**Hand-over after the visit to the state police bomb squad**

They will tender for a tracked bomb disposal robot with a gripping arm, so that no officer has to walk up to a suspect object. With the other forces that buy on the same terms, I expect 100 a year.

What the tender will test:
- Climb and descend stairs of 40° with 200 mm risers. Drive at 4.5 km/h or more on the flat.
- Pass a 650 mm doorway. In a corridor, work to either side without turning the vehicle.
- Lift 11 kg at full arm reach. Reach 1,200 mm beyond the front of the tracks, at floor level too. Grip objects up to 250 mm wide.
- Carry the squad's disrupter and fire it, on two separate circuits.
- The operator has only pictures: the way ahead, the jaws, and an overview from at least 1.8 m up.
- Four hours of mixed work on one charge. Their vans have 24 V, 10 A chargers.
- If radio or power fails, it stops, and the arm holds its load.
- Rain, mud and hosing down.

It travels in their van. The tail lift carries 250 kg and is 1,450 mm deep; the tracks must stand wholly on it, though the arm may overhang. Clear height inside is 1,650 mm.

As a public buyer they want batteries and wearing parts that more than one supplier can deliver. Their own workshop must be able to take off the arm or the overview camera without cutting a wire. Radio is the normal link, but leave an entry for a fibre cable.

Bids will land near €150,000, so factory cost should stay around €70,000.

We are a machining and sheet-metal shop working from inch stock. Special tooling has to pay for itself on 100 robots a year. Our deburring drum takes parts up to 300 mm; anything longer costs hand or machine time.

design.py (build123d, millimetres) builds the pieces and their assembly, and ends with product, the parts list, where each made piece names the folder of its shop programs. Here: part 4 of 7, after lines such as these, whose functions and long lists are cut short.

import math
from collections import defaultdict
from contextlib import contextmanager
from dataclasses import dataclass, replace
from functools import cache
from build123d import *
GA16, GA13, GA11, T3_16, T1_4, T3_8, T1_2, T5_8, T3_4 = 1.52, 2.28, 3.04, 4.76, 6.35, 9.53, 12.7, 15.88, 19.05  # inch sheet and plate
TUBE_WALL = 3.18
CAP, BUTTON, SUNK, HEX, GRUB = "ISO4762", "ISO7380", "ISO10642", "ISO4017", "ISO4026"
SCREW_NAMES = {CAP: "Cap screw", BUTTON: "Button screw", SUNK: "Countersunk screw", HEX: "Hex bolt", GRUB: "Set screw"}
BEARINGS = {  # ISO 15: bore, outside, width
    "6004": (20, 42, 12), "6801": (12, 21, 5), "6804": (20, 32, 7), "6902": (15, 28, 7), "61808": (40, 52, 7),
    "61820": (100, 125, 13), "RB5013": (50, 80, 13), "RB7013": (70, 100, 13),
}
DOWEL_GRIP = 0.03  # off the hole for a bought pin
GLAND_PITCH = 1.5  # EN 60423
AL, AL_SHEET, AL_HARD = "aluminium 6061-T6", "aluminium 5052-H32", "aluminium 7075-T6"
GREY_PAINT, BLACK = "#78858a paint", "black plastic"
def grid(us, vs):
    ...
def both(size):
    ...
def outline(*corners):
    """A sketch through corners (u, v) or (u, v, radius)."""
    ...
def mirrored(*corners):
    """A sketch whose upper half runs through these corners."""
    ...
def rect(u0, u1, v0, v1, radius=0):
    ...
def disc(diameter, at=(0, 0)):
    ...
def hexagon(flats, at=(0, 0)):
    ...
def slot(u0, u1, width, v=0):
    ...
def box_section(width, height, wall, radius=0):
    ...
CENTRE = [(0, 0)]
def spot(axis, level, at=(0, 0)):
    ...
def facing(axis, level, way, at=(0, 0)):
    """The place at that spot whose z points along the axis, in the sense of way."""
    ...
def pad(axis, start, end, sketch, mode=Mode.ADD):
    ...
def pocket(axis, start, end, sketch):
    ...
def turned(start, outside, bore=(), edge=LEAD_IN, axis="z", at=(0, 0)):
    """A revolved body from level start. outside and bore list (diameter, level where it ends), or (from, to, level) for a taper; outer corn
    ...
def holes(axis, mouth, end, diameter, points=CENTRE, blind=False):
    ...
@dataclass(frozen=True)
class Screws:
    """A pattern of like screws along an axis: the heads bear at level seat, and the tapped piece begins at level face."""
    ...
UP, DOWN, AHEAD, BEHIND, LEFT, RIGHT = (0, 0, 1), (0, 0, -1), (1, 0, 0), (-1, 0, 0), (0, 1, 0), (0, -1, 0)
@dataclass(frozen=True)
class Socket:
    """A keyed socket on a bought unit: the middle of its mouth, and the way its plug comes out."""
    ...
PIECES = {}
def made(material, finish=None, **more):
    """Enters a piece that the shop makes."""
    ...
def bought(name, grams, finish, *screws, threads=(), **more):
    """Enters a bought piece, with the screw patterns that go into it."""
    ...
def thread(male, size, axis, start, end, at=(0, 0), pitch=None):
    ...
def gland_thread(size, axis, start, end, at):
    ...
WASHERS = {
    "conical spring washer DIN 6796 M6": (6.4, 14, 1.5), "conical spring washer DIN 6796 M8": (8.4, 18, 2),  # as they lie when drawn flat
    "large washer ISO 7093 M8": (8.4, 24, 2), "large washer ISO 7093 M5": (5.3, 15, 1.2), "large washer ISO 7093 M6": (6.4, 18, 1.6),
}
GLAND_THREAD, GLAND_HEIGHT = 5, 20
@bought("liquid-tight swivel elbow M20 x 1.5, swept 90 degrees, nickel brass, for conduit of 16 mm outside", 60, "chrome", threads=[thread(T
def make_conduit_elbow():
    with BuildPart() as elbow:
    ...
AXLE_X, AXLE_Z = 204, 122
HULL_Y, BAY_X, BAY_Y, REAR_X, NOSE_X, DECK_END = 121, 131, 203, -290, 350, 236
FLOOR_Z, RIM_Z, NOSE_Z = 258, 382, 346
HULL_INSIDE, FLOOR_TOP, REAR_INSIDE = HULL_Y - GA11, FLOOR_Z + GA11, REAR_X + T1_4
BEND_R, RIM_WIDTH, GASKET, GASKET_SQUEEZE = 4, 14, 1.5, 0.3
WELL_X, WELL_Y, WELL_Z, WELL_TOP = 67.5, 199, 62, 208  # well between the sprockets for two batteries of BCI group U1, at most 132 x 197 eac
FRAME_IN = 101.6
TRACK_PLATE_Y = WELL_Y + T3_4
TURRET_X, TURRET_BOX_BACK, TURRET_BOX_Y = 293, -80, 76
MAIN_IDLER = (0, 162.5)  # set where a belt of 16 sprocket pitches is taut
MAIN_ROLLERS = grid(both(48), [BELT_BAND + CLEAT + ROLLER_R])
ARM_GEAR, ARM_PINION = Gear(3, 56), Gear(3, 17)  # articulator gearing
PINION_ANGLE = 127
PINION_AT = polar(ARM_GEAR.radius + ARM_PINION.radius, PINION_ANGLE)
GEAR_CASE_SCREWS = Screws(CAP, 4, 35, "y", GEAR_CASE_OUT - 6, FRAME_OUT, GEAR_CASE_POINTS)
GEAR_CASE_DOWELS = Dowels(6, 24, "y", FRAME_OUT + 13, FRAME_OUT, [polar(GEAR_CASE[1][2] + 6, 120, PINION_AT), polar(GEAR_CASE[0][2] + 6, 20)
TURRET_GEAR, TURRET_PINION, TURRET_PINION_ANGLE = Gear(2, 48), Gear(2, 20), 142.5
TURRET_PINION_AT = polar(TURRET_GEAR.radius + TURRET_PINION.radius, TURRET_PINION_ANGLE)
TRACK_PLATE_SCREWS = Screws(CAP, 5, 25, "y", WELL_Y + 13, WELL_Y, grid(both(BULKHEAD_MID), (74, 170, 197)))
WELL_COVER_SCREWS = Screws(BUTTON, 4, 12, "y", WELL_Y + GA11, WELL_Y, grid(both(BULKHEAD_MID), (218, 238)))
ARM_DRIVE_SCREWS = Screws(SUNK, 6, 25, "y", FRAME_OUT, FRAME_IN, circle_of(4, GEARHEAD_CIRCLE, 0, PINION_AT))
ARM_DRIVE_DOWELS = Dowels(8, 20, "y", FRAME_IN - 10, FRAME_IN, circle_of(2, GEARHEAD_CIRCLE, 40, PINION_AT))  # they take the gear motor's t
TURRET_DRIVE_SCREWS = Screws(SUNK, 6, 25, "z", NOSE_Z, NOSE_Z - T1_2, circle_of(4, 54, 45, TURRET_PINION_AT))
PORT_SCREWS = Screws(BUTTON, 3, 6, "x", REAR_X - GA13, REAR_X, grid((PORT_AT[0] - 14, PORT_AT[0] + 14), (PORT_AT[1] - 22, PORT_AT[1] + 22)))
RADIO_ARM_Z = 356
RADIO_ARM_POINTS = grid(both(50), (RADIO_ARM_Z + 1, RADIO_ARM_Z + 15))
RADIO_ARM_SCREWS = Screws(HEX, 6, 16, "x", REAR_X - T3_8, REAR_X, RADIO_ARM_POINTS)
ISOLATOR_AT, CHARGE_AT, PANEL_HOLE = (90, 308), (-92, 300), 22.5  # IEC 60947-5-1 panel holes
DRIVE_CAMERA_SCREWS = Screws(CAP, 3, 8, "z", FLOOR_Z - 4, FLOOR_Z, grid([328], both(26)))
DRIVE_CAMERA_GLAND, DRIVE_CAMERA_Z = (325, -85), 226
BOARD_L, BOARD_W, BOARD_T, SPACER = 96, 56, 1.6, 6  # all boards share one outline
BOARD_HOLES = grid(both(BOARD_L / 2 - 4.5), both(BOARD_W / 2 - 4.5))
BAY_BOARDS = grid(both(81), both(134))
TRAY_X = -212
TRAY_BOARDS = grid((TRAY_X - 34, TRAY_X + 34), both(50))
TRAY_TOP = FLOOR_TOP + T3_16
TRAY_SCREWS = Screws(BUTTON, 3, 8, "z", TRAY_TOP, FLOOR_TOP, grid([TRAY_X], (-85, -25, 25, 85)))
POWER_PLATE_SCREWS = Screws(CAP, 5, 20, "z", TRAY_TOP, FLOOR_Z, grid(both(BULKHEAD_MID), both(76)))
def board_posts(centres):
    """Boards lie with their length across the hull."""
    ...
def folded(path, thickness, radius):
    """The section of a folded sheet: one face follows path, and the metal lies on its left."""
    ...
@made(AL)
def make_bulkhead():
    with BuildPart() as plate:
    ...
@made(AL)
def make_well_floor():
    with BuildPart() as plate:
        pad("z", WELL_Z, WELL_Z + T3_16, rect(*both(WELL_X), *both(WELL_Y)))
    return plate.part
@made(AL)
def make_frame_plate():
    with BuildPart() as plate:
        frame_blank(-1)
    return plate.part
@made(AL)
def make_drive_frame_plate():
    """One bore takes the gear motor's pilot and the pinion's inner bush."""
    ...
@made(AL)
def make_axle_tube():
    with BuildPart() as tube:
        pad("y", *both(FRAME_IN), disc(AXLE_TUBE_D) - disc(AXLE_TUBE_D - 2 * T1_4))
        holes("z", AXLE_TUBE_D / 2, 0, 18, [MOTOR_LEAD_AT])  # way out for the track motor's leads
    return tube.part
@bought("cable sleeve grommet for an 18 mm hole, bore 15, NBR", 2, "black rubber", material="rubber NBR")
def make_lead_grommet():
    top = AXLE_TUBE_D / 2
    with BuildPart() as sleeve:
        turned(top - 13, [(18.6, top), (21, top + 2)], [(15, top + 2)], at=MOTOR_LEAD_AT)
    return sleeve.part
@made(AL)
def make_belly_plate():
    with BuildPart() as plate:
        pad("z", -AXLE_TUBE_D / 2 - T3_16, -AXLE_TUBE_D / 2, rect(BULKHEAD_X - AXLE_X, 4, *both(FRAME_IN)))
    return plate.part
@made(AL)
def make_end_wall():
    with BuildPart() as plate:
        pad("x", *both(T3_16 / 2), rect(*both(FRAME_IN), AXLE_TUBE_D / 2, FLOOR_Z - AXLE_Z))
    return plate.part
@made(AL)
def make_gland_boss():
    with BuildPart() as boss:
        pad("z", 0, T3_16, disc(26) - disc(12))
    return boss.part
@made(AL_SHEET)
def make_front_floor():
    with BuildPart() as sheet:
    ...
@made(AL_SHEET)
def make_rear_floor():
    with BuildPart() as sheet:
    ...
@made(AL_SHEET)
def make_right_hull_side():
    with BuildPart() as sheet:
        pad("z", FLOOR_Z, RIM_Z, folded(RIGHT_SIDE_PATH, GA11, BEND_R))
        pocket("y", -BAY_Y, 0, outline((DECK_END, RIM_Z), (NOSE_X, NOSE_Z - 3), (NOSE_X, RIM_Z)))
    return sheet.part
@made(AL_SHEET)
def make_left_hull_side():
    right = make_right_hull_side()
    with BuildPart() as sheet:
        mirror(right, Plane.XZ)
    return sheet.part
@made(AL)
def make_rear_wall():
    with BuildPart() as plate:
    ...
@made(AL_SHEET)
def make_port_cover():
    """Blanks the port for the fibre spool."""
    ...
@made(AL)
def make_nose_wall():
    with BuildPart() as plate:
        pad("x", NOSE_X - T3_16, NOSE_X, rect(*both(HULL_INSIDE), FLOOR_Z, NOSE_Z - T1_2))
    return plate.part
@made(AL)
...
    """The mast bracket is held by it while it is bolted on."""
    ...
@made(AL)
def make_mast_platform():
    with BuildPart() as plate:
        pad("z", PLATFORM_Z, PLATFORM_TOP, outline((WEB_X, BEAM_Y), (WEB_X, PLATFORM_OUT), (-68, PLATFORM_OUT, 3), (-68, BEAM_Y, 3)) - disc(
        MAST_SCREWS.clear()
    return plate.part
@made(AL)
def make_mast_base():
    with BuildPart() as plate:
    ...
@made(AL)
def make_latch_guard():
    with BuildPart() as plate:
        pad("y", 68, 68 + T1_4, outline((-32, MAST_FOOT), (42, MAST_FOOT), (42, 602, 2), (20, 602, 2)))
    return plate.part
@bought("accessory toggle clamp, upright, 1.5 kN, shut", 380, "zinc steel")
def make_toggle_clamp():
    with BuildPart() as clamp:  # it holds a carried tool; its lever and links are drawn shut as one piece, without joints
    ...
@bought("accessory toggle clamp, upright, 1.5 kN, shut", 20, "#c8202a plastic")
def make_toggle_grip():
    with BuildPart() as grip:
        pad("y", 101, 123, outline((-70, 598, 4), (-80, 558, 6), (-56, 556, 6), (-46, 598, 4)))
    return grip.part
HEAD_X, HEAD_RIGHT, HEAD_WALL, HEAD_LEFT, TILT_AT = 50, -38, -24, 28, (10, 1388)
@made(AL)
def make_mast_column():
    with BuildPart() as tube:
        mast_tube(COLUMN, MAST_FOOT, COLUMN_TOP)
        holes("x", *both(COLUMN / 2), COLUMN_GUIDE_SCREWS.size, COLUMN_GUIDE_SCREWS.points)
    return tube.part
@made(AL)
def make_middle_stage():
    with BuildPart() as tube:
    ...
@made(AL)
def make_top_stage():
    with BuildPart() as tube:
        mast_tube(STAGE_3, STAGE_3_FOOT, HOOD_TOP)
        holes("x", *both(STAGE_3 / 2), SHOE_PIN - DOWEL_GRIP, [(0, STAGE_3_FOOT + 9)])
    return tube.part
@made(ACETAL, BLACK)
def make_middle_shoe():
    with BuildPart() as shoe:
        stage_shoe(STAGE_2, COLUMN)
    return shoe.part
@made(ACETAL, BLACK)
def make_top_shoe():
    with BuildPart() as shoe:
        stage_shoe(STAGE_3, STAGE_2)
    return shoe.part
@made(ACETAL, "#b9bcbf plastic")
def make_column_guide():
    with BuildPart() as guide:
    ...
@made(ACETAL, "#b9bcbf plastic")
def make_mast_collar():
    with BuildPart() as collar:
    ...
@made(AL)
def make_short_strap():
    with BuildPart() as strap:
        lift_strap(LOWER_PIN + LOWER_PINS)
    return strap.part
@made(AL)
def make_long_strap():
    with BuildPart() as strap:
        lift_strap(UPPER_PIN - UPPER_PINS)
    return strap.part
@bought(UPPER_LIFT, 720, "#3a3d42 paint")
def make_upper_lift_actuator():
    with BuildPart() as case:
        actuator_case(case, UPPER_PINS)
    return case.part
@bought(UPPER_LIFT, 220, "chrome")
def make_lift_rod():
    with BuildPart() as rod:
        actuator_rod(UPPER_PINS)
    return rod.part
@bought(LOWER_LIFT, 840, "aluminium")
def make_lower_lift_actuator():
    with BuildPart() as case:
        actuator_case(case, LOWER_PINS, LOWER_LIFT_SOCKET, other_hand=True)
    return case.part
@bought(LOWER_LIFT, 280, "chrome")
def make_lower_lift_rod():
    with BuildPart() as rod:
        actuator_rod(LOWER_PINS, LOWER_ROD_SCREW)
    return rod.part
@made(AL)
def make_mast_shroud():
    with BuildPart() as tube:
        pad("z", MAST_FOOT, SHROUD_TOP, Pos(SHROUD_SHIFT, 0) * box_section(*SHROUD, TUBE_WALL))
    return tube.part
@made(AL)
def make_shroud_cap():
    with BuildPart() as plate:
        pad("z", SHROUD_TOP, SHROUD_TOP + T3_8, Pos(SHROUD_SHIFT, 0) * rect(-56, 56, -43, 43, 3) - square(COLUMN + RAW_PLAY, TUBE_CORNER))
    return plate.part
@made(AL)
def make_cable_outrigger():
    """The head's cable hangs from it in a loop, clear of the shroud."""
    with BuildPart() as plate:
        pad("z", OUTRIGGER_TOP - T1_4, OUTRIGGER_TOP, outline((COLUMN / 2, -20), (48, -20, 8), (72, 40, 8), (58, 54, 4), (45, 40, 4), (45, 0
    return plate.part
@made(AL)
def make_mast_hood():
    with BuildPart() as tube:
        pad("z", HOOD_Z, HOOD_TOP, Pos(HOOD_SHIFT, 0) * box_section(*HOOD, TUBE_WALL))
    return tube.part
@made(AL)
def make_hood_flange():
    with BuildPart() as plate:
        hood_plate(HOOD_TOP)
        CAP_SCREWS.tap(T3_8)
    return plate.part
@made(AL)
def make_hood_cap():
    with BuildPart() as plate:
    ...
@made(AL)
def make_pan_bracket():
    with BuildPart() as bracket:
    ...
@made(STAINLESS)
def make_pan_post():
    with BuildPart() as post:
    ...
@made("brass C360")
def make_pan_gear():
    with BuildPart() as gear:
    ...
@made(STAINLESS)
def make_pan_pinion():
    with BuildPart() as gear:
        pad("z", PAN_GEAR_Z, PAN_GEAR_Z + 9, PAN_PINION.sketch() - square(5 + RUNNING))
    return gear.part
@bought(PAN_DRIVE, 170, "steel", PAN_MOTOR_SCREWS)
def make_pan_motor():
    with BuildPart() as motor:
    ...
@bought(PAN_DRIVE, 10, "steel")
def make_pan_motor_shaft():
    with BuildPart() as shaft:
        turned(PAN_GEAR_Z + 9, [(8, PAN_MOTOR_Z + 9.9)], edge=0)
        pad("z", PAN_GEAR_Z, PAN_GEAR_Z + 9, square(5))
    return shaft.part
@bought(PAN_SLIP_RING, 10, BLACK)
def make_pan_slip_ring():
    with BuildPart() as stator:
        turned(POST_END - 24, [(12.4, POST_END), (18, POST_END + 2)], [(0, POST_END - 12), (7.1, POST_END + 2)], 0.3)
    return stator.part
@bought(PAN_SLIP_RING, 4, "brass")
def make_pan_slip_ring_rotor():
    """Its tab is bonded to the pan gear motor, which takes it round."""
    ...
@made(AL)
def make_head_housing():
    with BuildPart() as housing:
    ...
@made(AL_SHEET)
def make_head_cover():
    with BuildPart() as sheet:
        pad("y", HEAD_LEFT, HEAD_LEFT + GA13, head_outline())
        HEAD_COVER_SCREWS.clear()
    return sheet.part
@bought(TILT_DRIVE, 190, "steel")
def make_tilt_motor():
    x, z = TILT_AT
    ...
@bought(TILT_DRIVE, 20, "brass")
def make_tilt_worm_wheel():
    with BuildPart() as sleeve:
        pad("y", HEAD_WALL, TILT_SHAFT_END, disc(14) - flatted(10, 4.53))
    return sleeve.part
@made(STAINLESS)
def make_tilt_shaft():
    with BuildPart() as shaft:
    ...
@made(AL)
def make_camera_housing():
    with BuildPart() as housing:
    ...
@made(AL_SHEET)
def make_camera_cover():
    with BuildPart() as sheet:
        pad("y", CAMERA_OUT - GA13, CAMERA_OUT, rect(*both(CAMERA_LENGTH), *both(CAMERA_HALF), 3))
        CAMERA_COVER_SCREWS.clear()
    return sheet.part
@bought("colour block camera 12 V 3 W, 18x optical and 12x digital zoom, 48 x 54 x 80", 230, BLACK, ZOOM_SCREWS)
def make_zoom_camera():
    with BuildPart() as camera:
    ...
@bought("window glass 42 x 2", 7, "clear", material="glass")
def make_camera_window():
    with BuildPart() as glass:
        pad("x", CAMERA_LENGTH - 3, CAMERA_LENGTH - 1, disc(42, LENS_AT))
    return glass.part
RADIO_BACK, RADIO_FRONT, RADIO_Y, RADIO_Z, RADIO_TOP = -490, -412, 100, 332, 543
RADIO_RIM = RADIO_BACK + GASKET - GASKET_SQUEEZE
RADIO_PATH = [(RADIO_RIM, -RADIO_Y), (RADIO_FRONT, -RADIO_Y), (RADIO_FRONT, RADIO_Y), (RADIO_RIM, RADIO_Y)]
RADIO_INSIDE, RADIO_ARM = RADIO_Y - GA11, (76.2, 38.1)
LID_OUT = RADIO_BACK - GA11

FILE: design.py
RADIO_BOX_SCREWS = Screws(CAP, 6, 12, "x", RADIO_FRONT - GA11, RADIO_FRONT, RADIO_ARM_POINTS)
RADIO_LID_SCREWS = Screws(BUTTON, 4, 10, "x", LID_OUT, RADIO_RIM, grid(both(RADIO_Y - 9), range(364, 520, 38)) + grid(range(-64, 65, 32), (RADIO_Z + 12, RADIO_TOP - 12)))
DATA_RADIO_SCREWS = Screws(BUTTON, 4, 10, "x", LID_OUT, RADIO_BACK, grid((-56, -26), (428, 512)))
VIDEO_RADIO_SCREWS = replace(DATA_RADIO_SCREWS, points=grid((26, 56), (428, 512)))
RADIO_UNIT_Z = (420, 520)
MICROPHONE_AT = (20, 400)
MICROPHONE_SCREWS = Screws(BUTTON, 3, 8, "x", LID_OUT, RADIO_BACK, [(MICROPHONE_AT[0] + y, MICROPHONE_AT[1] + z) for y, z in grid(both(10.5), both(8.5))])
STOP_AT = (-442, 512)  # high on the left wall, clear of the articulator's sweep, where a palm strikes it
WHIPS, COAX_GLAND, POLE_AT = grid([-436], (-68, 0)), (-432, 36), (-434, 72)
RADIO_VENT = (-466, 34)  # at the highest point of the rooms that open into the hull
POLE_D, POLE_WALL, POLE_SEAT, POLE_STAND, STAND_TOP, KNUCKLE_Z, POLE_TOP = 22.23, TUBE_WALL, 22.5, 38.1, 646, 1026, 1216
KNUCKLE_D, KNUCKLE_REACH, KNUCKLE_HEADING, POLE_PAST = 32, 21, -62, 7
SPEAKER_GLAND, RADIO_ARM_TOP = (-330, 0), RADIO_ARM_Z + RADIO_ARM[1] / 2


@made(AL, threads=[gland_thread(12, "z", RADIO_ARM_TOP, RADIO_ARM_TOP - TUBE_WALL, SPEAKER_GLAND)])
def make_radio_arm():
    with BuildPart() as tube:
        pad("x", RADIO_FRONT + T3_8, REAR_X - T3_8, Pos(0, RADIO_ARM_Z) * box_section(*RADIO_ARM, TUBE_WALL))
        holes("z", RADIO_ARM_Z, RADIO_ARM_Z + RADIO_ARM[1], 12, [SPEAKER_GLAND])
    return tube.part


def radio_arm_flange(start):
    pad("x", start, start + T3_8, rect(-60, 60, RADIO_ARM_Z - 23, RADIO_ARM_Z + 23, 3) - slot(-26, 26, 26, RADIO_ARM_Z))


@made(AL)
def make_radio_arm_foot():
    with BuildPart() as plate:
        radio_arm_flange(REAR_X - T3_8)
        RADIO_ARM_SCREWS.clear()
    return plate.part


@made(AL)
def make_radio_arm_head():
    with BuildPart() as plate:
        radio_arm_flange(RADIO_FRONT)
        RADIO_BOX_SCREWS.tap(T3_8)
    return plate.part


@made(AL_SHEET, GREY_PAINT)
def make_radio_box():
    with BuildPart() as sheet:
        pad("z", RADIO_Z, RADIO_TOP, folded(RADIO_PATH, GA11, BEND_R))
        pocket("x", RADIO_FRONT - GA11, RADIO_FRONT, slot(-26, 26, 26, RADIO_ARM_Z))
        holes("y", RADIO_Y, RADIO_INSIDE, PANEL_HOLE, [STOP_AT])
        RADIO_BOX_SCREWS.clear()
    return sheet.part


def radio_end(level):
    pad("z", level, level + T1_4, mirrored((RADIO_RIM, RADIO_INSIDE), (RADIO_FRONT - GA11, RADIO_INSIDE, BEND_R)))


@made(AL, GREY_PAINT)
def make_radio_box_floor():
    with BuildPart() as plate:
        radio_end(RADIO_Z)
    return plate.part


@made(AL, GREY_PAINT)
def make_radio_box_top():
    with BuildPart() as plate:
        radio_end(RADIO_TOP - T1_4)
        holes("z", RADIO_TOP, RADIO_TOP - T1_4, 12, [*WHIPS, COAX_GLAND, RADIO_VENT])
    return plate.part


@bought("screw-in membrane vent M12 x 1.5, IP67", 3, BLACK, threads=[thread(True, 12, "z", 0, -T1_4, pitch=GLAND_PITCH)])
def make_screw_vent():
    with BuildPart() as vent:
        turned(-T1_4, [(12, 0), (15, 5.5)], [(7, 3.5), (0, 5.5)])
        pad("z", 0, 3, hexagon(16) - disc(12))
    return vent.part


def radio_mouth(inset, radius=0):
    return rect(*both(RADIO_INSIDE - inset), RADIO_Z + T1_4 + inset, RADIO_TOP - T1_4 - inset, radius)


@made(AL, GREY_PAINT)
def make_radio_box_rim():
    with BuildPart() as frame:
        pad("x", RADIO_RIM, RADIO_RIM + T1_4, radio_mouth(0) - radio_mouth(12, 4))
        RADIO_LID_SCREWS.tap(T1_4)
    return frame.part


@made("rubber NBR", "black rubber")
def make_radio_gasket():
    with BuildPart() as sheet:
        pad("x", RADIO_BACK, RADIO_BACK + GASKET, rect(*both(RADIO_Y), RADIO_Z, RADIO_TOP, 3) - radio_mouth(12, 4))
        replace(RADIO_LID_SCREWS, face=RADIO_BACK + GASKET).clear()
    return sheet.part


@made(AL_SHEET, GREY_PAINT)
def make_radio_lid():
    with BuildPart() as sheet:
        pad("x", LID_OUT, RADIO_BACK, rect(*both(RADIO_Y), RADIO_Z, RADIO_TOP + 2, 3))
        holes("x", LID_OUT, RADIO_BACK, 3.5, [MICROPHONE_AT])  # sound port
        for screws in (RADIO_LID_SCREWS, DATA_RADIO_SCREWS, VIDEO_RADIO_SCREWS, MICROPHONE_SCREWS):
            screws.clear()
    return sheet.part


RADIO_FACE = RADIO_BACK + 26
DATA_SOCKET, VIDEO_SOCKET = (Socket(plug, (RADIO_BACK + 15, y, RADIO_UNIT_Z[0] - 1), DOWN, LEFT) for plug, y in (("Micro-Fit 2x3", -41), ("Micro-Fit 2x2", 41)))
AERIAL_PORTS = [Socket("SMA", (RADIO_FACE + 4, y, RADIO_UNIT_Z[0] + 14), AHEAD, LEFT, UP) for y in (-60, -20, 36)]
MICROPHONE_SOCKET = Socket("JST GH 2", (RADIO_BACK + 10, -20, RADIO_UNIT_Z[0] - 1), DOWN, LEFT)
WHIP_PORT = Socket("SMA", (0, 0, -13), DOWN, AHEAD)
ANTENNA_PORT = Socket("SMA", (0, 10, POLE_TOP + 14), LEFT, AHEAD, DOWN)


def radio_unit(screws, *sockets):
    middle = sum(y for y, _ in screws.points) / len(screws.points)
    pad("x", RADIO_BACK, RADIO_FACE, rect(middle - 30, middle + 30, *RADIO_UNIT_Z, 4))
    screws.tap()
    for socket in sockets:
        socket.draw()


@bought("two-way data and audio radio modem 24 V 4 W, with line output, electret microphone input and two SMA ports", 260, "aluminium", DATA_RADIO_SCREWS)
def make_data_radio():
    with BuildPart() as radio:
        radio_unit(DATA_RADIO_SCREWS, DATA_SOCKET, MICROPHONE_SOCKET, *AERIAL_PORTS[:2])
    return radio.part


@bought("video transmitter 12 V 6 W, SMA port", 240, "black paint", VIDEO_RADIO_SCREWS)
def make_video_radio():
    with BuildPart() as radio:
        radio_unit(VIDEO_RADIO_SCREWS, VIDEO_SOCKET, AERIAL_PORTS[2])
    return radio.part


MICROPHONE_HALF = 15


@bought("weatherproof electret microphone, 30 x 26 x 14, with membrane, face seal and lead", 15, BLACK, MICROPHONE_SCREWS)
def make_microphone():
    with BuildPart() as microphone:
        pad("x", RADIO_BACK, RADIO_BACK + 14, Pos(*MICROPHONE_AT) * rect(*both(MICROPHONE_HALF), -13, 13, 3))
        holes("x", RADIO_BACK, RADIO_BACK + 1, 10, [MICROPHONE_AT])
        MICROPHONE_SCREWS.tap()
    return microphone.part


WHIP = "whip antenna 850 mm with loading coil and M12 base"


@bought(WHIP, 120, BLACK, threads=[thread(True, 12, "z", 0, -9, pitch=GLAND_PITCH)])
def make_whip_base():
    with BuildPart() as base:
        turned(-9, [(12, 0), (33, 8), (33, 29, 22)], edge=0)
        WHIP_PORT.draw()
    return base.part


@bought(WHIP, 40, "#f2d50f plastic")
def make_whip_coil():
    with BuildPart() as coil:
        turned(22, [(29, 27, 44)], edge=0)
    return coil.part


@bought(WHIP, 50, "black paint")
def make_whip():
    with BuildPart() as whip:
        turned(44, [(24, 46), (11, 7, 64), (3, 846), (6, 852)], edge=0)
    return whip.part


@made(AL, GREY_PAINT)
def make_pole_stand():
    with BuildPart() as tube:
        pad("z", RADIO_TOP, STAND_TOP, box_section(POLE_STAND, POLE_STAND, TUBE_WALL, TUBE_CORNER))
        holes("x", *both(POLE_STAND / 2), 6.6, [(0, STAND_TOP - 35)])
    return tube.part


@made(AL, GREY_PAINT)
def make_pole_socket():
    with BuildPart() as socket:
        turned(STAND_TOP, [(52, STAND_TOP + 5), (42, STAND_TOP + 22), (30, STAND_TOP + 34)], [(12, STAND_TOP + 5), (POLE_SEAT, STAND_TOP + 34)])
    return socket.part


@made(AL, GREY_PAINT)
def make_lower_pole():
    with BuildPart() as tube:
        pad("z", STAND_TOP + 5, KNUCKLE_Z + POLE_PAST, disc(POLE_D) - disc(POLE_D - 2 * POLE_WALL))
    return tube.part


@made(AL, GREY_PAINT)
def make_upper_pole():
    with BuildPart() as tube:
        pad("z", KNUCKLE_Z - POLE_PAST, POLE_TOP, disc(POLE_D) - disc(POLE_D - 2 * POLE_WALL))
        holes("x", *both(POLE_D), 6.6, [(0, KNUCKLE_Z)])
    return tube.part


# The knuckle lays the pole down for transport, and its screw clamps it; x is its axis, and its halves meet at 0.
FOLD, STOP_PIN, STOP_RADIUS, STOP_DEPTH = 90, 5, 10, 5  # a pin in one half runs in a groove in the other
KNUCKLE_SCREW = Screws(CAP, 6, 50, "x", 2 * KNUCKLE_REACH + 1.5, 0, CENTRE)


@made(AL)
def make_lower_knuckle():
    with BuildPart() as half:
        turned(-2 * KNUCKLE_REACH, [(KNUCKLE_D, 0)], axis="x", edge=1)
        holes("z", -KNUCKLE_D, POLE_PAST, POLE_SEAT, [(-KNUCKLE_REACH, 0)])
        holes("x", 0, -7, STOP_PIN - DOWEL_GRIP, [(STOP_RADIUS, 0)], blind=True)
        KNUCKLE_SCREW.tap(12)
    return half.part


def stop_groove():
    return SlotArc(CenterArc((0, 0), STOP_RADIUS, 0, FOLD), STOP_PIN + 0.1)


@made(AL)
def make_upper_knuckle():
    groove = stop_groove()
    with BuildPart() as half:
        turned(0, [(KNUCKLE_D, 2 * KNUCKLE_REACH)], axis="x", edge=1)
        pocket("x", 0, STOP_DEPTH, groove)
        holes("z", KNUCKLE_D, -POLE_PAST, POLE_SEAT, [(KNUCKLE_REACH, 0)])
        KNUCKLE_SCREW.clear()
    return half.part


@bought("2.4 GHz collinear video antenna, 16 x 200, with spigot", 110, BLACK)
def make_video_antenna():
    with BuildPart() as antenna:
        turned(POLE_TOP - 20, [(POLE_D - 2 * POLE_WALL - 0.1, POLE_TOP), (24, POLE_TOP + 4), (13, POLE_TOP + 24), (16, POLE_TOP + 200)], edge=1)
        ANTENNA_PORT.draw()
    return antenna.part


# ================================================================ supply and boards
BATTERY = (130, 195, 155)  # BCI group U1
BATTERY_TOP = WELL_Z + T3_16 + BATTERY[2]
CLAMP_Z = BATTERY_TOP + 8.5
BATTERY_POSTS, POST_HEIGHT, BATTERY_SPOUT = grid(both(38), [168]), 12, 135
BATTERY_SCREWS = Screws(HEX, 6, 10, "z", BATTERY_TOP + POST_HEIGHT + 1, BATTERY_TOP + POST_HEIGHT, BATTERY_POSTS)
FUSE_BLOCK_SCREWS = Screws(CAP, 4, 10, "z", TRAY_TOP + 6, TRAY_TOP, grid(both(67), [0]))
CONTACTOR_AT, MAIN_FUSE_AT = (0, -70), (0, 66)
CONTACTOR_SCREWS = replace(FUSE_BLOCK_SCREWS, points=grid(both(34), [CONTACTOR_AT[1]]))
MAIN_FUSE_SCREWS = replace(FUSE_BLOCK_SCREWS, points=grid(both(38), [MAIN_FUSE_AT[1]]))
FUSE_BLOCK_TOP, CONTACTOR_TOP, MAIN_FUSE_TOP = TRAY_TOP + 16, TRAY_TOP + 42, TRAY_TOP + 20
BLOCK_STUDS = {"drives": (53, -14), "live": (-53, 14), "minus": (-53, -14)}
CONTACTOR_STUDS, MAIN_FUSE_STUDS = grid(both(12), CONTACTOR_AT[1:]), grid(both(20), MAIN_FUSE_AT[1:])
CHARGE_STUD = (MAIN_FUSE_STUDS[1][0], MAIN_FUSE_AT[1] - 20)
LIVE_WAY, BANK_WALL, DRIVE_WAYS = -32, -16, (0, 16, 32)  # along x, a way on each side; the live stud feeds the bank behind the wall, the drives stud the bank ahead of it


def studs(level, points):
    """M5 studs; the ring terminals lie under their nuts."""
    pad("z", level, level + 11, [disc(5, at) for at in points])
    pad("z", level + 5, level + 9, [hexagon(8, at) for at in points])


@bought("sealed lead-acid battery 12 V 35 Ah, group U1, with carrying handle, and central degassing through a flame arrester and hose elbow", 11500, "#2b2d30 plastic", BATTERY_SCREWS)
def make_battery():
    with BuildPart() as battery:
        pad("z", WELL_Z + T3_16, BATTERY_TOP, rect(*both(BATTERY[0] / 2), 1, 1 + BATTERY[1], 5))
        pad("z", BATTERY_TOP, BATTERY_TOP + POST_HEIGHT, [disc(16, post) for post in BATTERY_POSTS])
        pad("y", 88, 108, outline((-52, BATTERY_TOP), (-48, BATTERY_TOP + 24, 8), (48, BATTERY_TOP + 24, 8), (52, BATTERY_TOP)) - outline((-48, BATTERY_TOP), (-45, BATTERY_TOP + 21, 5), (45, BATTERY_TOP + 21, 5), (48, BATTERY_TOP)))
        pad("z", BATTERY_TOP, GAS_OUTLET[1] + 4, rect(-5, 5, BATTERY_SPOUT - 18, BATTERY_SPOUT - 8, 2))
        turned(BATTERY_SPOUT - 9, [(4, BATTERY_SPOUT)], [(2.8, BATTERY_SPOUT)], 0, "y", GAS_OUTLET)
        BATTERY_SCREWS.tap()
    return battery.part


@made(AL)
def make_battery_clamp():
    """It presses a rubber pad on each battery."""
    with BuildPart() as block:
        pad("z", CLAMP_Z, FLOOR_TOP, rect(-15, 15, -75, 75))
        BATTERY_CLAMP_SCREWS.tap()
    return block.part


BATTERY_CLAMP_SCREWS = Screws(SUNK, 5, 16, "z", TRAY_TOP, FLOOR_TOP, grid([0], both(22)))


@made(AL)
def make_power_plate():
    """Its wings carry four boards; the notches between them leave the batteries' posts free."""
    with BuildPart() as plate:
        pad("z", FLOOR_TOP, TRAY_TOP, rect(-111, 111, -184, 184, 5))
        pocket("z", FLOOR_TOP, TRAY_TOP, [Rot(0, 0, turn) * notch for turn in (0, 180) for notch in (rect(80, 130, -62, 62, 8), rect(-50, 50, 130, 200, 8))])
        holes("z", FLOOR_TOP, TRAY_TOP, 3, board_posts(BAY_BOARDS))
        for screws in (FUSE_BLOCK_SCREWS, CONTACTOR_SCREWS, MAIN_FUSE_SCREWS):
            screws.tap(T3_16)
        POWER_PLATE_SCREWS.clear()
        BATTERY_CLAMP_SCREWS.clear()
    return plate.part


@bought("blade fuse block 32 V 100 A, two banks end to end, with negative bus: 2 ways with 3 A fuses, and 6 ways with 4 x 30 A, 10 A and 7.5 A", 260, BLACK)
def make_fuse_block():
    with BuildPart() as block:
        pad("z", TRAY_TOP, FUSE_BLOCK_SCREWS.seat, rect(-73, 73, -28, 28, 4))
        pad("z", FUSE_BLOCK_SCREWS.seat, FUSE_BLOCK_TOP, rect(-61, 61, -28, 28, 2))
        pad("z", FUSE_BLOCK_TOP, FUSE_BLOCK_TOP + 12, [Pos(way + side, 0) * rect(-2.5, 2.5, -9.5, 9.5, 1) for way in (LIVE_WAY, *DRIVE_WAYS) for side in both(4)])
        pad("z", FUSE_BLOCK_TOP, FUSE_BLOCK_TOP + 12, rect(BANK_WALL - 1, BANK_WALL + 1, -12, 12))
        studs(FUSE_BLOCK_TOP, BLOCK_STUDS.values())
        FUSE_BLOCK_SCREWS.clear()
    return block.part


@bought("sealed DC contactor 100 A, coil 24 V 4 W", 300, BLACK)
def make_contactor():
    with BuildPart() as contactor:
        pad("z", TRAY_TOP, CONTACTOR_SCREWS.seat, slot(-41, 41, 18, CONTACTOR_AT[1]))
        turned(TRAY_TOP, [(44, CONTACTOR_TOP)], edge=0, at=CONTACTOR_AT)
        studs(CONTACTOR_TOP, CONTACTOR_STUDS)
        CONTACTOR_SCREWS.clear()
    return contactor.part


@bought("twin bolt-down fuse holder 32 V with common feed: 60 A for the robot, 15 A for the charger", 100, BLACK)
def make_main_fuse():
    with BuildPart() as holder:
        pad("z", TRAY_TOP, MAIN_FUSE_SCREWS.seat, slot(-45, 45, 18, MAIN_FUSE_AT[1]))
        pad("z", TRAY_TOP, MAIN_FUSE_TOP, Pos(*MAIN_FUSE_AT) * rect(-30, 30, -30, 13, 4))
        studs(MAIN_FUSE_TOP, [*MAIN_FUSE_STUDS, CHARGE_STUD])
        MAIN_FUSE_SCREWS.clear()
    return holder.part


# Panel parts: the panel's outer face is z = 0. Button and knob are drawn in one with their bodies, without joints
SWITCH_DEPTH = 40


@bought("emergency stop button 22 mm, latching, 1 NC 24 V 3 A, IP67", 60, "#c8202a plastic", threads=[thread(True, 22, "z", 0, -12, pitch=1)])
def make_stop_button():
    with BuildPart() as button:
        turned(-SWITCH_DEPTH, [(21, -12), (22, 0), (29, 6), (18, 14), (34, 20), (34, 24, 25)])
    return button.part


@bought("battery isolator switch 22 mm, 48 V 100 A, IP67", 110, BLACK, threads=[thread(True, 22, "z", 0, -12, pitch=1)])
def make_isolator():
    with BuildPart() as switch:
        turned(-SWITCH_DEPTH, [(21, -12), (22, 0), (34, 6), (22, 12)])
        pad("z", 12, 26, slot(-18, 18, 8))
    return switch.part


@bought("charging socket 22 mm, 2 poles 24 V 15 A, with cap", 60, "#6d6f4a paint", threads=[thread(True, 22, "z", 0, -12, pitch=1)])
def make_charging_socket():
    with BuildPart() as socket:
        turned(-SWITCH_DEPTH / 2, [(21, -12), (22, 0), (34, 4), (26, 10), (32, 28)], edge=1)
    return socket.part


@bought("ring nut M22 x 1", 8, "zinc steel", threads=[thread(False, 22, "z", 0, 4, pitch=1)])
def make_panel_nut():
    with BuildPart() as nut:
        pad("z", 0, 4, hexagon(27) - disc(22))
    return nut.part


@made(AL)
def make_board_tray():
    with BuildPart() as sheet:
        pad("z", FLOOR_TOP, TRAY_TOP, rect(-276, -149, -101, 101, 4))
        holes("z", FLOOR_TOP, TRAY_TOP, 3, board_posts(TRAY_BOARDS))
        TRAY_SCREWS.clear()
    return sheet.part


BOARD_SCREWS = Screws(BUTTON, 3, 12, "z", BOARD_T, -SPACER, BOARD_HOLES)


@bought("spacer 3.2 x 6 x 6, aluminium", 0.4, "aluminium")
def make_board_spacer():
    with BuildPart() as spacer:
        pad("z", -SPACER, 0, disc(6) - disc(3.2))
    return spacer.part


THERMAL_PAD, THERMAL_PAD_AT = (80, 25, 7), (0, 1.5)  # its length, width and free thickness, and its middle under a track amplifier


@bought("soft silicone thermal gap pad {} x {} x {}, 6 W/mK, insulating, self-adhesive".format(*THERMAL_PAD), 44, "#8e9399 rubber", material="silicone")
def make_thermal_pad():
    """Squeezed under a track amplifier's switches, it leads their heat into the power plate and the hull."""
    length, width, thickness = THERMAL_PAD
    with BuildPart() as sheet:
        pad("z", -SPACER, thickness - SPACER, Pos(*THERMAL_PAD_AT) * rect(*both(length / 2), *both(width / 2)))
    return sheet.part


# The nets on each socket, from pin 1 onward.
SUPPLY_PINS, BUS_PINS = ["GND", "+24V"], ["CANH", "CANL", "GND"]
DRIVER_PINS = [net for k in (1, 2, 3) for net in ("+5V", f"TACHO{k}", f"ANGLE{k}")] + [net for k in (1, 2, 3) for net in (f"M{k}A", "GND", f"M{k}B")]
FIRST_MOTOR_PINS = ["M1A", "M1B"]  # on the motor driver, whose first channel has a 15 A plug of its own
MOTOR_DRIVER_PINS = [None if net in FIRST_MOTOR_PINS else net for net in DRIVER_PINS]
ROLL_BRAKE_PINS = {8: "+24V_COILS", 9: "BRAKE"}  # on the wrist driver, whose third channel has no sensors
WRIST_DRIVER_PINS = [ROLL_BRAKE_PINS.get(pin, net) for pin, net in enumerate(DRIVER_PINS, 1)]
TRACK_PINS, BRAKE_PINS = ["MA", "MB"], ["+24V_COILS", "BRAKE", "+24V_COILS", "GEAR"]
STOP_PINS, RADIO_PINS = ["+24V", "STOP", "STOP", "COIL"], ["+24V_RADIO", "GND", "DATA_A", "DATA_B"]
FIRING_PINS = [f"FIRE{k}{side}" for k in (1, 2) for side in "AB"] + ["GND", "GND"]
CAMERA_PINS = [net for k in (1, 2) for net in (f"+12V_CAMERA{k}", "GND", f"VIDEO{k}", f"ZOOM{k}", f"+12V_CAMERA{k}", f"LAMP{k}")]
AUDIO_VIDEO_PINS, DRIVE_CAMERA_PINS = ["+12V_RADIO", "GND", "VIDEO", "GND", "AUDIO", "GND", "SPEAKER_A", "SPEAKER_B"], ["+12V_CAMERA3", "GND", "VIDEO3"]


def board_blank():
    pad("z", 0, BOARD_T, rect(*both(BOARD_L / 2), *both(BOARD_W / 2)))
    holes("z", 0, BOARD_T, 3.2, BOARD_HOLES)


@made("FR4")
def make_controller_board():
    with BuildPart() as board:
        board_blank()
    return board.part


@made("FR4")
def make_media_board():
    with BuildPart() as board:
        board_blank()
    return board.part


@made("FR4")
def make_motor_driver_board():
    with BuildPart() as board:
        board_blank()
    return board.part


@made("FR4")
def make_wrist_driver_board():
    with BuildPart() as board:
        board_blank()
    return board.part


@made("FR4")
def make_mast_driver_board():
    with BuildPart() as board:
        board_blank()
    return board.part


@made("FR4")
def make_track_amplifier_board():
    with BuildPart() as board:
        board_blank()
    return board.part


TIE_RISE = 5


@bought("cable tie mount 14 x 10, bonded", 1, BLACK)
def make_tie_mount():
    """The bundle lies along x over its bridge."""
    with BuildPart() as mount:
        pad("y", -5, 5, rect(-7, 7, 0, TIE_RISE) - rect(-3, 3, 1.2, TIE_RISE - 1.5))
    return mount.part


@cache
def make_dowel(diameter, length):
    with BuildPart() as pin:
        turned(0, [(diameter, length)], edge=0.3)
    return pin.part


# ================================================================ assembly, in the order of work
# Screws go in with medium thread locker, and covers and flanges without a gasket are bedded in sealant; neither is listed as a join
PLACES, BODIES, JOINS, JOINTS, COUPLES, DRIVES, LOOPS, STOPS = defaultdict(list), defaultdict(list, hull=[]), [], [], [], [], [], []
BENCHES = [[]]  # the order of assembly, and above it the groups that are being built aside
HOLDS = {}  # where the harnesses are held
HULL = Location()
TRAVEL = 300  # how far a piece comes in, unless its step says otherwise


def point(frame, *at):
    return list((frame * Pos(*at)).position)


def heading(frame, way):
    return list((frame * Pos(*way)).position - frame.position)


def put(copies, frame, way, travel=TRAVEL, **more):
    """A step of the order. way: the side that the copies come from, or a list of moves from their place outward."""
    route = {} if not way else {"path": [heading(frame, move) for move in way]} if isinstance(way, list) else {"from": heading(frame, way), "travel": travel}
    BENCHES[-1].append({"put": copies, **route, **more})


def copy_of(piece, body, frame, **joins):
    PLACES[piece].append(frame)
    name = f"{piece}-{len(PLACES[piece])}"
    BODIES[body].append(name)
    join(name, **joins)
    return name


def join(name, **joins):
    JOINS.extend([name, other, kind] for kind, others in joins.items() for other in ([others] if isinstance(others, str) else others))


def fit(piece, body, frame, way=None, travel=TRAVEL, **joins):
    name = copy_of(piece, body, frame, **joins)
    put([name], frame, way, travel)
    return name


def coming(piece):
    """The name that the next copy of a piece will have."""
    return f"{piece}-{len(PLACES[piece]) + 1}"


def fit_unit(frame, way, *parts):
    """The parts (piece, body) or (piece, body, place) of one bought unit."""
    names = [copy_of(piece, body, place[0] if place else frame) for piece, body, *place in parts]
    put(names, frame, way)
    return names


@contextmanager
def aside(group, frame, way, **more):
    BENCHES.append([])
    yield
    steps = BENCHES.pop()
    BENCHES[-1].append({"group": group, "steps": steps})
    put(["@" + group], frame, way, **more)

def standard(piece, name, **more):
    PIECES[piece] = {"bought": name, **more}
    return piece


def fasten(body, frame, *patterns, under=None, singly=False):
    """Screw patterns; under: the axis along which bolts are slid in beneath an overhang."""
    for s in patterns:
        piece = standard(f"{SCREW_NAMES[s.kind]} M{s.size}x{s.length}", f"{s.kind} M{s.size}x{s.length}", finish="stainless steel")
        names = [copy_of(piece, body, frame * facing(s.axis, s.seat, -s.way, at)) for at in s.points]
        if under:
            for name, at in zip(names, s.points):
                put([name], frame, [tuple(spot(s.axis, -s.way * (s.length + 0.5))), tuple(spot(under, math.copysign(60, at[0])))])
        else:
            for some in [[name] for name in names] if singly else [names]:
                put(some, frame, tuple(spot(s.axis, -s.way)), s.length + 2)


def fit_washer(name, body, frame):
    bore, outside, thickness = WASHERS[name]
    kind, *_, size = name.split()
    return fit(standard(f"{kind.capitalize()} washer {size}", name, finish="stainless steel", grams=round(0.006 * (outside**2 - bore**2) * thickness, 1)), body, frame, UP)


def fit_bearing(number, frame, way, shaft, housing, **joins):
    """shaft: the inner ring's body, and joins are its own. housing: (body, the copy that the outer ring is pressed in)."""
    bore, outside, width = BEARINGS[number]
    names = []
    for ring, share, body, held in (("inner", 0.35, shaft, joins), ("outer", 0.65, housing[0], {"press": housing[1]})):
        if len(number) == 4:
            piece = standard(f"Bearing {number} {ring}", f"BEARING {number}")
        else:
            kind = "crossed roller bearing" if number.startswith("RB") else "sealed thin-section ball bearing, clearance C3,"
            piece = standard(f"Bearing {number} {ring}", f"{kind} {number}, {bore} x {outside} x {width}", finish="steel", grams=round(share * 0.0045 * (outside**2 - bore**2) * width))
        names.append(copy_of(piece, body, frame, **held))
    put(names, frame, way)


def fit_o_ring(bore, cord, body, frame):
    """bore: the one in which it seals."""
    size = f"{bore - 2 * cord:g}x{cord}"
    put([copy_of(standard("O-ring " + size, "ORING " + size), body, frame)], frame, None, in_place="opened")


def fit_seal(sizes, body, frame, way, seat):
    shaft, outside, width = sizes
    piece = standard(f"Lip seal {shaft}", f"radial shaft seal {shaft} x {outside} x {width}, NBR", material="rubber NBR", finish="black rubber", grams=round(outside * width / 25))
    return fit(piece, body, frame, way, press=seat)


def fit_dowels(diameter, length, body, frames, way, seat):
    piece = standard(f"Dowel {diameter}x{length}", f"hardened dowel pin ISO 8734, {diameter} x {length}", finish="steel", grams=round(0.0062 * diameter**2 * length, 1))
    names = [copy_of(piece, body, frame, press=seat) for frame in frames]
    put(names, frames[0], way)
    return names


def press_pins(body, frame, pins, seat, way=DOWN):
    """A pattern of dowels, into the copy that grips them; with UP they are driven through it from behind."""
    return fit_dowels(pins.size, pins.length, body, [frame * facing(pins.axis, pins.end, pins.way, at) for at in pins.points], way, seat)


def fit_outlet(hold, piece, name, size, body, frame):
    standard(piece, name, finish="chrome", grams=size, threads=[thread(True, size, "z", 0, -GLAND_THREAD, pitch=GLAND_PITCH)])
    HOLDS[hold] = {"by": fit(piece, body, frame, UP, GLAND_THREAD + 2), "at": point(frame, 0, 0, 14), "along": heading(frame, UP)}


def fit_gland(hold, size, cable, body, frame, bundle=False):
    insert = "with an insert that seals each cable, " if bundle else "with reducing insert, " if cable < size / 4 else ""
    fit_outlet(hold, f"Gland M{size} for {cable}", f"cable gland M{size} x 1.5, nickel brass, {insert}closed on {cable} mm", size, body, frame)


def fit_conduit_fitting(hold, size, conduit, body, frame):
    fit_outlet(hold, f"Conduit fitting M{size} for {conduit}", f"liquid-tight fitting M{size} x 1.5, nickel brass, for conduit of {conduit} mm outside", size, body, frame)


def on_face(frame, at, out, along):
    return frame * Plane(at, x_dir=along, z_dir=out).location


def joint(name, on, frame, axis=UP, span=None, kind="hinge", **more):
    """A joint that moves the body of the same name."""
    JOINTS.append({"name": name, "type": kind, "on": on, "moves": name, "at": point(frame, 0, 0, 0), "axis": heading(frame, axis), **({"range": list(span)} if span else {}), **more})
    return name


def couple(follows, drive, between, ratio=None, **more):
    COUPLES.append({"follows": follows, "drive": drive, "between": list(between), **({"ratio": ratio} if ratio else {}), **more})


def drive(name, by, rated, peak, speed, **more):
    DRIVES.append({"joint": name, "by": list(by), "rated": rated, "peak": peak, "speed": speed, "brake": True, **more})


def level(z):
    return Pos(0, 0, z)


# The chassis is the same from both ends: each axle has its track motor on its right, and its articulator gear on its left.
ENDS = {"front": HULL, "rear": Rot(0, 0, 180)}
AXLES = {end: frame * Pos(AXLE_X, 0, AXLE_Z) for end, frame in ENDS.items()}
ARM_ANGLES = {"front": FRONT_ARM_ANGLE, "rear": REAR_ARM_ANGLE}
ARMS = {end: AXLES[end] * Rot(0, -ARM_ANGLES[end], 0) for end in ENDS}
TURRET = Pos(TURRET_X, 0, 0)
SHOULDER = TURRET * Pos(0, 0, SHOULDER_Z)
UPPER_ARM = SHOULDER * Rot(0, -SHOULDER_ANGLE, 0)
KNEE = UPPER_ARM * Pos(KNEE_AT, 0, 0) * Rot(0, KNEE_ANGLE, 0)
ELBOW = KNEE * Pos(STUB + T3_8 + FOOT, 0, 0)
FORE_ARM = ELBOW * Rot(0, SHOULDER_ANGLE - KNEE_ANGLE + FOREARM_DIP, 0)
WRIST_JOINT = FORE_ARM * Pos(FOREARM, 0, 0)
WRIST = WRIST_JOINT * Rot(0, WRIST_DIP - FOREARM_DIP, 0)
TO_RIGHT, TO_LEFT = Rot(90, 0, 0), Rot(-90, 0, 0)  # they turn z to that side
SHOULDER_DRUM, ELBOW_DRUM, WRIST_DRUM = SHOULDER * Rot(0, -90, 0) * TO_RIGHT, ELBOW * TO_LEFT, WRIST_JOINT * TO_LEFT
SHOULDER_WORM, WRIST_WORM = SHOULDER_DRUM * Rot(0, 0, -90), WRIST_DRUM * Rot(0, 0, -14)
MAST = Pos(MAST_X, MAST_Y, 0)
CAMERA = MAST * Pos(TILT_AT[0], 0, TILT_AT[1]) * Rot(0, 90, 0)
BOARDS = {}


def side_name(end, side):
    return "left" if (side > 0) == (end == "front") else "right"


def meshing(wheel, pinion, bearing, wheel_turn=0):
    """The turn of a pinion that lies on that bearing from its wheel, at which their teeth mesh."""
    return Rot(0, 0, bearing + 180 + 180 / pinion.teeth + (bearing - wheel_turn) * wheel.teeth / pinion.teeth)


def weld_hull():
    """TIG welded in a jig."""
    # The rims' seams are dressed flush under the gasket; their weld chamfers are not drawn
    well = fit("Well floor", "hull", HULL)
    frames = {}
    for end, axle in AXLES.items():
        bulkhead = fit("Bulkhead", "hull", ENDS[end], AHEAD, weld=well)
        plates = [fit("Drive frame plate", "hull", axle, AHEAD, weld=bulkhead), fit("Frame plate", "hull", axle, AHEAD, weld=bulkhead)]
        tube = fit("Axle tube", "hull", axle, AHEAD, weld=plates)
        fit("Belly plate", "hull", axle, DOWN, weld=[*plates, bulkhead, tube])
        frames[end] = [bulkhead, *plates, fit("End wall", "hull", axle, UP, weld=[*plates, tube])]
    floors = [fit(f"{end.capitalize()} floor", "hull", HULL, UP, weld=frames[end]) for end in ENDS]
    sides = [fit("Right hull side", "hull", HULL, RIGHT, weld=floors), fit("Left hull side", "hull", HULL, LEFT, weld=floors)]
    rear = fit("Rear wall", "hull", HULL, BEHIND, weld=[*sides, floors[1]])
    nose = fit("Nose wall", "hull", HULL, AHEAD, weld=[*sides, floors[0]])
    plate = fit("Nose plate", "hull", TURRET, UP, weld=[*sides, nose])
    recess = fit("Recess wall", "hull", HULL, UP, weld=plate)
    steps = [fit("Step wall", "hull", Pos(0, y, 0), UP, weld=[plate, side, recess]) for side, y in zip(sides, both(HULL_INSIDE - STEP_WIDTH / 2))]
    fit("Front rim", "hull", HULL, UP, weld=[*sides, *steps, recess])
    fit("Rear rim", "hull", HULL, UP, weld=[*sides, rear])
    boss = facing("z", FLOOR_Z, -1, DRIVE_CAMERA_GLAND)
    fit("Gland boss", "hull", boss, UP, weld=floors[0])
    fit_gland("nose", 12, 3, "hull", boss * level(T3_16))


def build_axle(end):
    axle, arm = AXLES[end], ARMS[end]
    fit("Lead grommet", "hull", axle, [(0, 0, 20), (-40, 0, 0), (0, 0, 250)], press=coming("Lead grommet").replace("Lead grommet", "Axle tube"))
    swing = joint(f"{end} articulators", "hull", axle, RIGHT, (-ARM_SWING - ARM_ANGLES[end], ARM_SWING - ARM_ANGLES[end]))
    shaft = axle * facing("y", 0, 1, PINION_AT) * meshing(ARM_GEAR, ARM_PINION, -PINION_ANGLE, -ARM_ANGLES[end])
    spin = joint(f"{end} pinion", "hull", shaft * level(FRAME_IN), DOWN)
    frame = coming("Articulator motor").replace("Articulator motor", "Drive frame plate")
    fit("Articulator pinion bush", "hull", shaft * level(ARM_PINION_BUSHES[0]), UP, press=frame)
    press_pins("hull", axle, ARM_DRIVE_DOWELS, frame, UP)
    press_pins("hull", axle, GEAR_CASE_DOWELS, frame)
    motor = fit_unit(axle, [(0, FRAME_IN - ARM_IN - 3, 0), (0, 0, 350)], ("Articulator motor", "hull"), ("Articulator motor shaft", spin, shaft), ("Articulator angle sensor", "hull"))
    fasten("hull", axle, ARM_DRIVE_SCREWS)
    drive(swing, motor[:2], 560, 700, 6.7)
    for side in (-1, 1):
        stub = axle * facing("y", 0, side)
        if side < 0:
            with aside(f"{end} track drive", stub, UP):
                fit("Spindle", "hull", stub)
                track = f"{side_name(end, side)} track"
                drive(track, fit_unit(stub, DOWN, ("Track motor", "hull"), ("Track motor shaft", track, stub * Rot(0, 0, 90 - NOTCH_PHASE))), 39, 115, 730)  # in high gear; low gear gives 92 Nm at 290 degrees a second
                fasten("hull", stub, TRACK_MOTOR_SCREWS)
        else:
            fit("Spindle", "hull", stub, UP)
        fasten("hull", stub, SPINDLE_SCREWS)
        for middle in JOURNAL_SEALS:
            fit_o_ring(JOURNAL_D, 2, "hull", stub * level(middle))
    pinion = fit("Articulator pinion", spin, shaft, UP)
    for side, plate, hub in ((-1, "Articulator plate", "Articulator hub"), (1, "Driven articulator plate", "Articulator gear")):
        pivot, name = arm * facing("y", 0, side), f"{end} {side_name(end, side)}"
        with aside(name + " hub", pivot, UP):
            ring = fit(hub, swing, pivot)
            fit("Articulator bush", swing, pivot, DOWN, press=ring)
        if side > 0:
            fit_o_ring(GEAR_SEAL, GEAR_SEAL_CORD, swing, pivot * level(GEAR_SEAL_AT))
            with aside(f"{end} gear case", axle, LEFT):
                fit("Articulator pinion bush", "hull", shaft * level(ARM_PINION_BUSHES[1]), DOWN, press=fit("Gear case", "hull", axle))
            fasten("hull", axle, GEAR_CASE_SCREWS)
        with aside(name + " articulator", pivot, UP):
            fit(plate, swing, arm)
            fit("Tension slide", swing, arm * facing("y", side * ARM_OUT, side, ARM_IDLER), DOWN)
            fasten(swing, arm, jack_screw(ARM_IDLER, side * ARM_OUT, 16))
            fit("Tip axle", swing, arm * facing("y", side * ARM_OUT, side, (ARM_LENGTH, 0)), UP)
            fasten(swing, arm, TIP_AXLE_SCREWS if side > 0 else TIP_AXLE_SCREWS.opposite)
        fasten(swing, arm, ARM_HUB_SCREWS if side > 0 else ARM_HUB_SCREWS.opposite)
    couple(spin, swing, (pinion, ring), -ARM_GEAR.teeth / ARM_PINION.teeth)
    bar = fit("Tie bar", swing, arm, DOWN)
    for pins in (TIE_DOWELS, TIE_DOWELS.opposite):
        press_pins(swing, arm, pins, bar)
    fasten(swing, arm, TIE_SCREWS, TIE_MIDDLE_SCREW, TIE_SCREWS.opposite, TIE_MIDDLE_SCREW.opposite)


def build_sprocket(end, side):
    stub = AXLES[end] * facing("y", 0, side)
    wheel, hand = stub * Rot(0, 0, (NOTCH_PHASE - 90) * side), side_name(end, side)
    body = joint(f"{hand} track" if side < 0 else f"{hand} free sprocket", "hull", stub * level(SPROCKET_BEARINGS[1]), leftward(stub))
    sprocket = body, coming("Sprocket")
    fit("Seal ring", "hull", stub, UP)
    with aside(f"{end} {hand} sprocket", stub, UP):
        fit("Sprocket", body, wheel)
        fit_bearing("61820", stub * level(SPROCKET_BEARINGS[0]), DOWN, "hull", sprocket)
        fit("Spindle sleeve", "hull", stub, UP)
        fit_bearing("61820", stub * level(SPROCKET_BEARINGS[1]), UP, "hull", sprocket)
        fit_seal((SEAL_LAND, 130, 8), body, stub * level(SPROCKET_IN), DOWN, sprocket[1])
    fit("Spindle cap", "hull", stub, UP)
    fasten("hull", stub, SPINDLE_CAP_SCREWS)
    if side < 0:
        fit("Drive hub", body, wheel, UP)
    fit("Drive cover" if side < 0 else "Sprocket cover", body, wheel, UP)
    fasten(body, wheel, RIM_SCREWS, *[DRIVE_HUB_SCREWS] * (side < 0))
    return sprocket


def build_spool(name, piece, carrier, frame):
    """An idler or roller on its sleeve."""
    spool = joint(name, carrier, frame * level(BELT_MID), leftward(frame)), coming(piece)
    with aside(name, frame, UP):
        fit(piece, name, frame)
        for z, way in zip(ROLLER_BEARINGS, (DOWN, UP)):
            fit_bearing("6902", frame * level(z), way, carrier, spool)
        fit("Roller axle", carrier, frame, DOWN)
    fit_washer("conical spring washer DIN 6796 M8", carrier, frame * level(ROLLER_AXLE_END))
    fasten(carrier, frame, ROLLER_SCREW)
    if piece == "Idler":
        fit("Idler cap", name, frame, UP, press=spool[1])
    return spool


def build_tip_wheel(name, carrier, frame):
    wheel = joint(name, carrier, frame * level(BELT_MID), leftward(frame)), coming("Tip wheel")
    with aside(name, frame, UP):
        fit("Tip wheel", name, frame)
        for z, way in zip(TIP_BEARINGS, (DOWN, UP)):
            fit_bearing("6004", frame * level(z), way, carrier, wheel)
    fit_washer("large washer ISO 7093 M8", carrier, frame * level(TIP_AXLE_END))
    fasten(carrier, frame, TIP_END_SCREW)
    fit("Tip cap", name, frame, UP, press=wheel[1])
    return wheel


def fit_belt(piece, body, frame, driver, idler_name, idler_seat, *inside):
    """The idler goes on last, and presses on the belt from outside."""
    with aside(coming(piece).lower(), frame, None, in_place="wound"):  # it is endless, and is slipped slack over the wheels from the side
        belt = fit(piece, body, frame, LEFT, overmould=fit(piece + " cords", body, frame))
    idler = build_spool(idler_name, "Idler", body, idler_seat)
    for name, wheel in inside:
        couple(name, driver[0], (wheel, driver[1]), belt=belt)
    couple(idler[0], driver[0], (idler[1], driver[1]), belt=belt, crossed=True)


def build_tracks():
    sprockets = {(end, side): build_sprocket(end, side) for end in ENDS for side in (-1, 1)}
    for (end, side), sprocket in sprockets.items():
        name, carrier = f"{end} {side_name(end, side)}", f"{end} articulators"
        seat = lambda at: ARMS[end] * facing("y", side * ARM_OUT, side, at)
        tip = build_tip_wheel(f"{name} tip wheel", carrier, seat((ARM_LENGTH, 0)))
        rollers = [build_spool(f"{name} roller {k}", "Roller", carrier, seat(at)) for k, at in enumerate(ARM_ROLLERS, 1)]
        fit_belt("Articulator belt", carrier, ARMS[end] * Pos(0, side * (ARM_OUT + BELT_MID), 0), sprocket, f"{name} idler", seat(ARM_IDLER), tip, *rollers)
    for hand, near, far in (("left", "front", "rear"), ("right", "rear", "front")):
        frame = ENDS[near]
        seat = lambda at: frame * facing("y", TRACK_PLATE_Y, 1, at)
        with aside(f"{hand} track plate", frame, LEFT):
            fit("Track plate", "hull", frame)
            fit("Tension slide", "hull", seat(MAIN_IDLER), DOWN)
            fasten("hull", frame, jack_screw(MAIN_IDLER, TRACK_PLATE_Y, 25))
        with aside(f"{hand} well cover", frame, LEFT):
            cover = fit("Well cover", "hull", frame)
            for x in KEYHOLES:
                fit("Vent membrane", "hull", frame * facing("y", WELL_Y, -1, (x, 234.5)), UP, glue=cover)
            nipple = fit("Gas nipple", "hull", frame, LEFT)
            for edge, way in ((WELL_TOP + SEAL_GAP, -1), (FLOOR_Z - SEAL_GAP, 1)):
                fit("Well seal", "hull", frame * facing("z", edge, way, (0, WELL_Y + GA11 / 2)), UP, glue=cover)
        fasten("hull", frame, TRACK_PLATE_SCREWS, WELL_COVER_SCREWS)
        lay_gas_hose(hand, near, nipple)
        rollers = [build_spool(f"{hand} roller {k}", "Roller", "hull", seat(at)) for k, at in enumerate(MAIN_ROLLERS, 1)]
        fit_belt("Main belt", "hull", frame * Pos(0, TRACK_PLATE_Y + BELT_MID, 0), sprockets[far, -1], f"{hand} idler", seat(MAIN_IDLER), sprockets[near, 1], *rollers)


def fit_board(name, piece, at, turn):
    frame = Pos(*at, TRAY_TOP + SPACER) * Rot(0, 0, turn)
    put([copy_of("Board spacer", "hull", frame * Pos(*hole)) for hole in BOARD_HOLES], frame, UP)
    if piece == "Track amplifier board":
        fit("Thermal pad", "hull", frame, UP, glue="Power plate-1")
    BOARDS[name] = fit(piece, "hull", frame, UP), frame
    fasten("hull", frame, BOARD_SCREWS)


def build_electrics():
    with aside("board tray", HULL, [(0, 0, 70), (7, 0, 0), (0, 0, 130)]):
        fit("Board tray", "hull", HULL)
        for (name, piece), at in zip({"wrist": "Wrist", "mast": "Mast", "arm": "Motor", "hull": "Motor"}.items(), TRAY_BOARDS):
            fit_board(name, piece + " driver board", at, math.copysign(90, TRAY_X - at[0]))
    fasten("hull", HULL, TRAY_SCREWS)
    for frame in ENDS.values():
        fit("Battery", "hull", frame, UP)
        fasten("hull", frame, BATTERY_SCREWS)
    wire_battery_link()
    with aside("power plate", HULL, UP):
        fit("Power plate", "hull", HULL)
        for piece, screws, way in (("Battery clamp", BATTERY_CLAMP_SCREWS, DOWN), ("Fuse block", FUSE_BLOCK_SCREWS, UP), ("Contactor", CONTACTOR_SCREWS, UP), ("Main fuse", MAIN_FUSE_SCREWS, UP)):
            fit(piece, "hull", HULL, way)
            fasten("hull", HULL, screws)
        for y in both(42):
            fit("Rest pad", "hull", facing("z", CLAMP_Z, -1, (0, y)), UP, glue="Battery clamp-1")
        for (name, piece), at in zip({"rear": "Track amplifier", "control": "Controller", "media": "Media", "front": "Track amplifier"}.items(), BAY_BOARDS):
            fit_board(name, piece + " board", at, math.copysign(90, at[0]))
    fasten("hull", HULL, POWER_PLATE_SCREWS)
    for piece, at in (("Isolator", ISOLATOR_AT), ("Charging socket", CHARGE_AT)):
        fit(piece, "hull", facing("x", REAR_X, -1, at), UP)
        fit("Panel nut", "hull", facing("x", REAR_INSIDE, 1, at), [(0, 0, SWITCH_DEPTH), (-at[0] / 4, 0, 0), (0, 150, 0)])
    fit("Port cover", "hull", HULL, BEHIND)
    fit("Drive camera", "hull", HULL, AHEAD)
    fasten("hull", HULL, PORT_SCREWS, DRIVE_CAMERA_SCREWS)
    for side, wall in ((-1, "Right hull side-1"), (1, "Left hull side-1")):
        fit("Name plate", "hull", facing("y", side * BAY_Y, side, (4, 325)), UP, glue=wall)
    for piece, z in (("Nose badge", 314), ("Serial plate", 284)):
        fit(piece, "hull", facing("x", NOSE_X, 1, (0, z)), UP, glue="Nose wall-1")


TURRET_SHAFT = TURRET * Pos(*TURRET_PINION_AT) * meshing(TURRET_GEAR, TURRET_PINION, TURRET_PINION_ANGLE)


def fit_turret_motor():
    motor = fit_unit(TURRET, [(0, 0, -1), (-130, 0, 0), (0, 0, 200)], ("Turret motor", "hull"), ("Turret worm wheel", "turret pinion", TURRET_SHAFT), ("Turret angle sensor", "hull"))
    fasten("hull", TURRET, TURRET_DRIVE_SCREWS)
    drive("turret", motor[:2], 150, 300, 12)
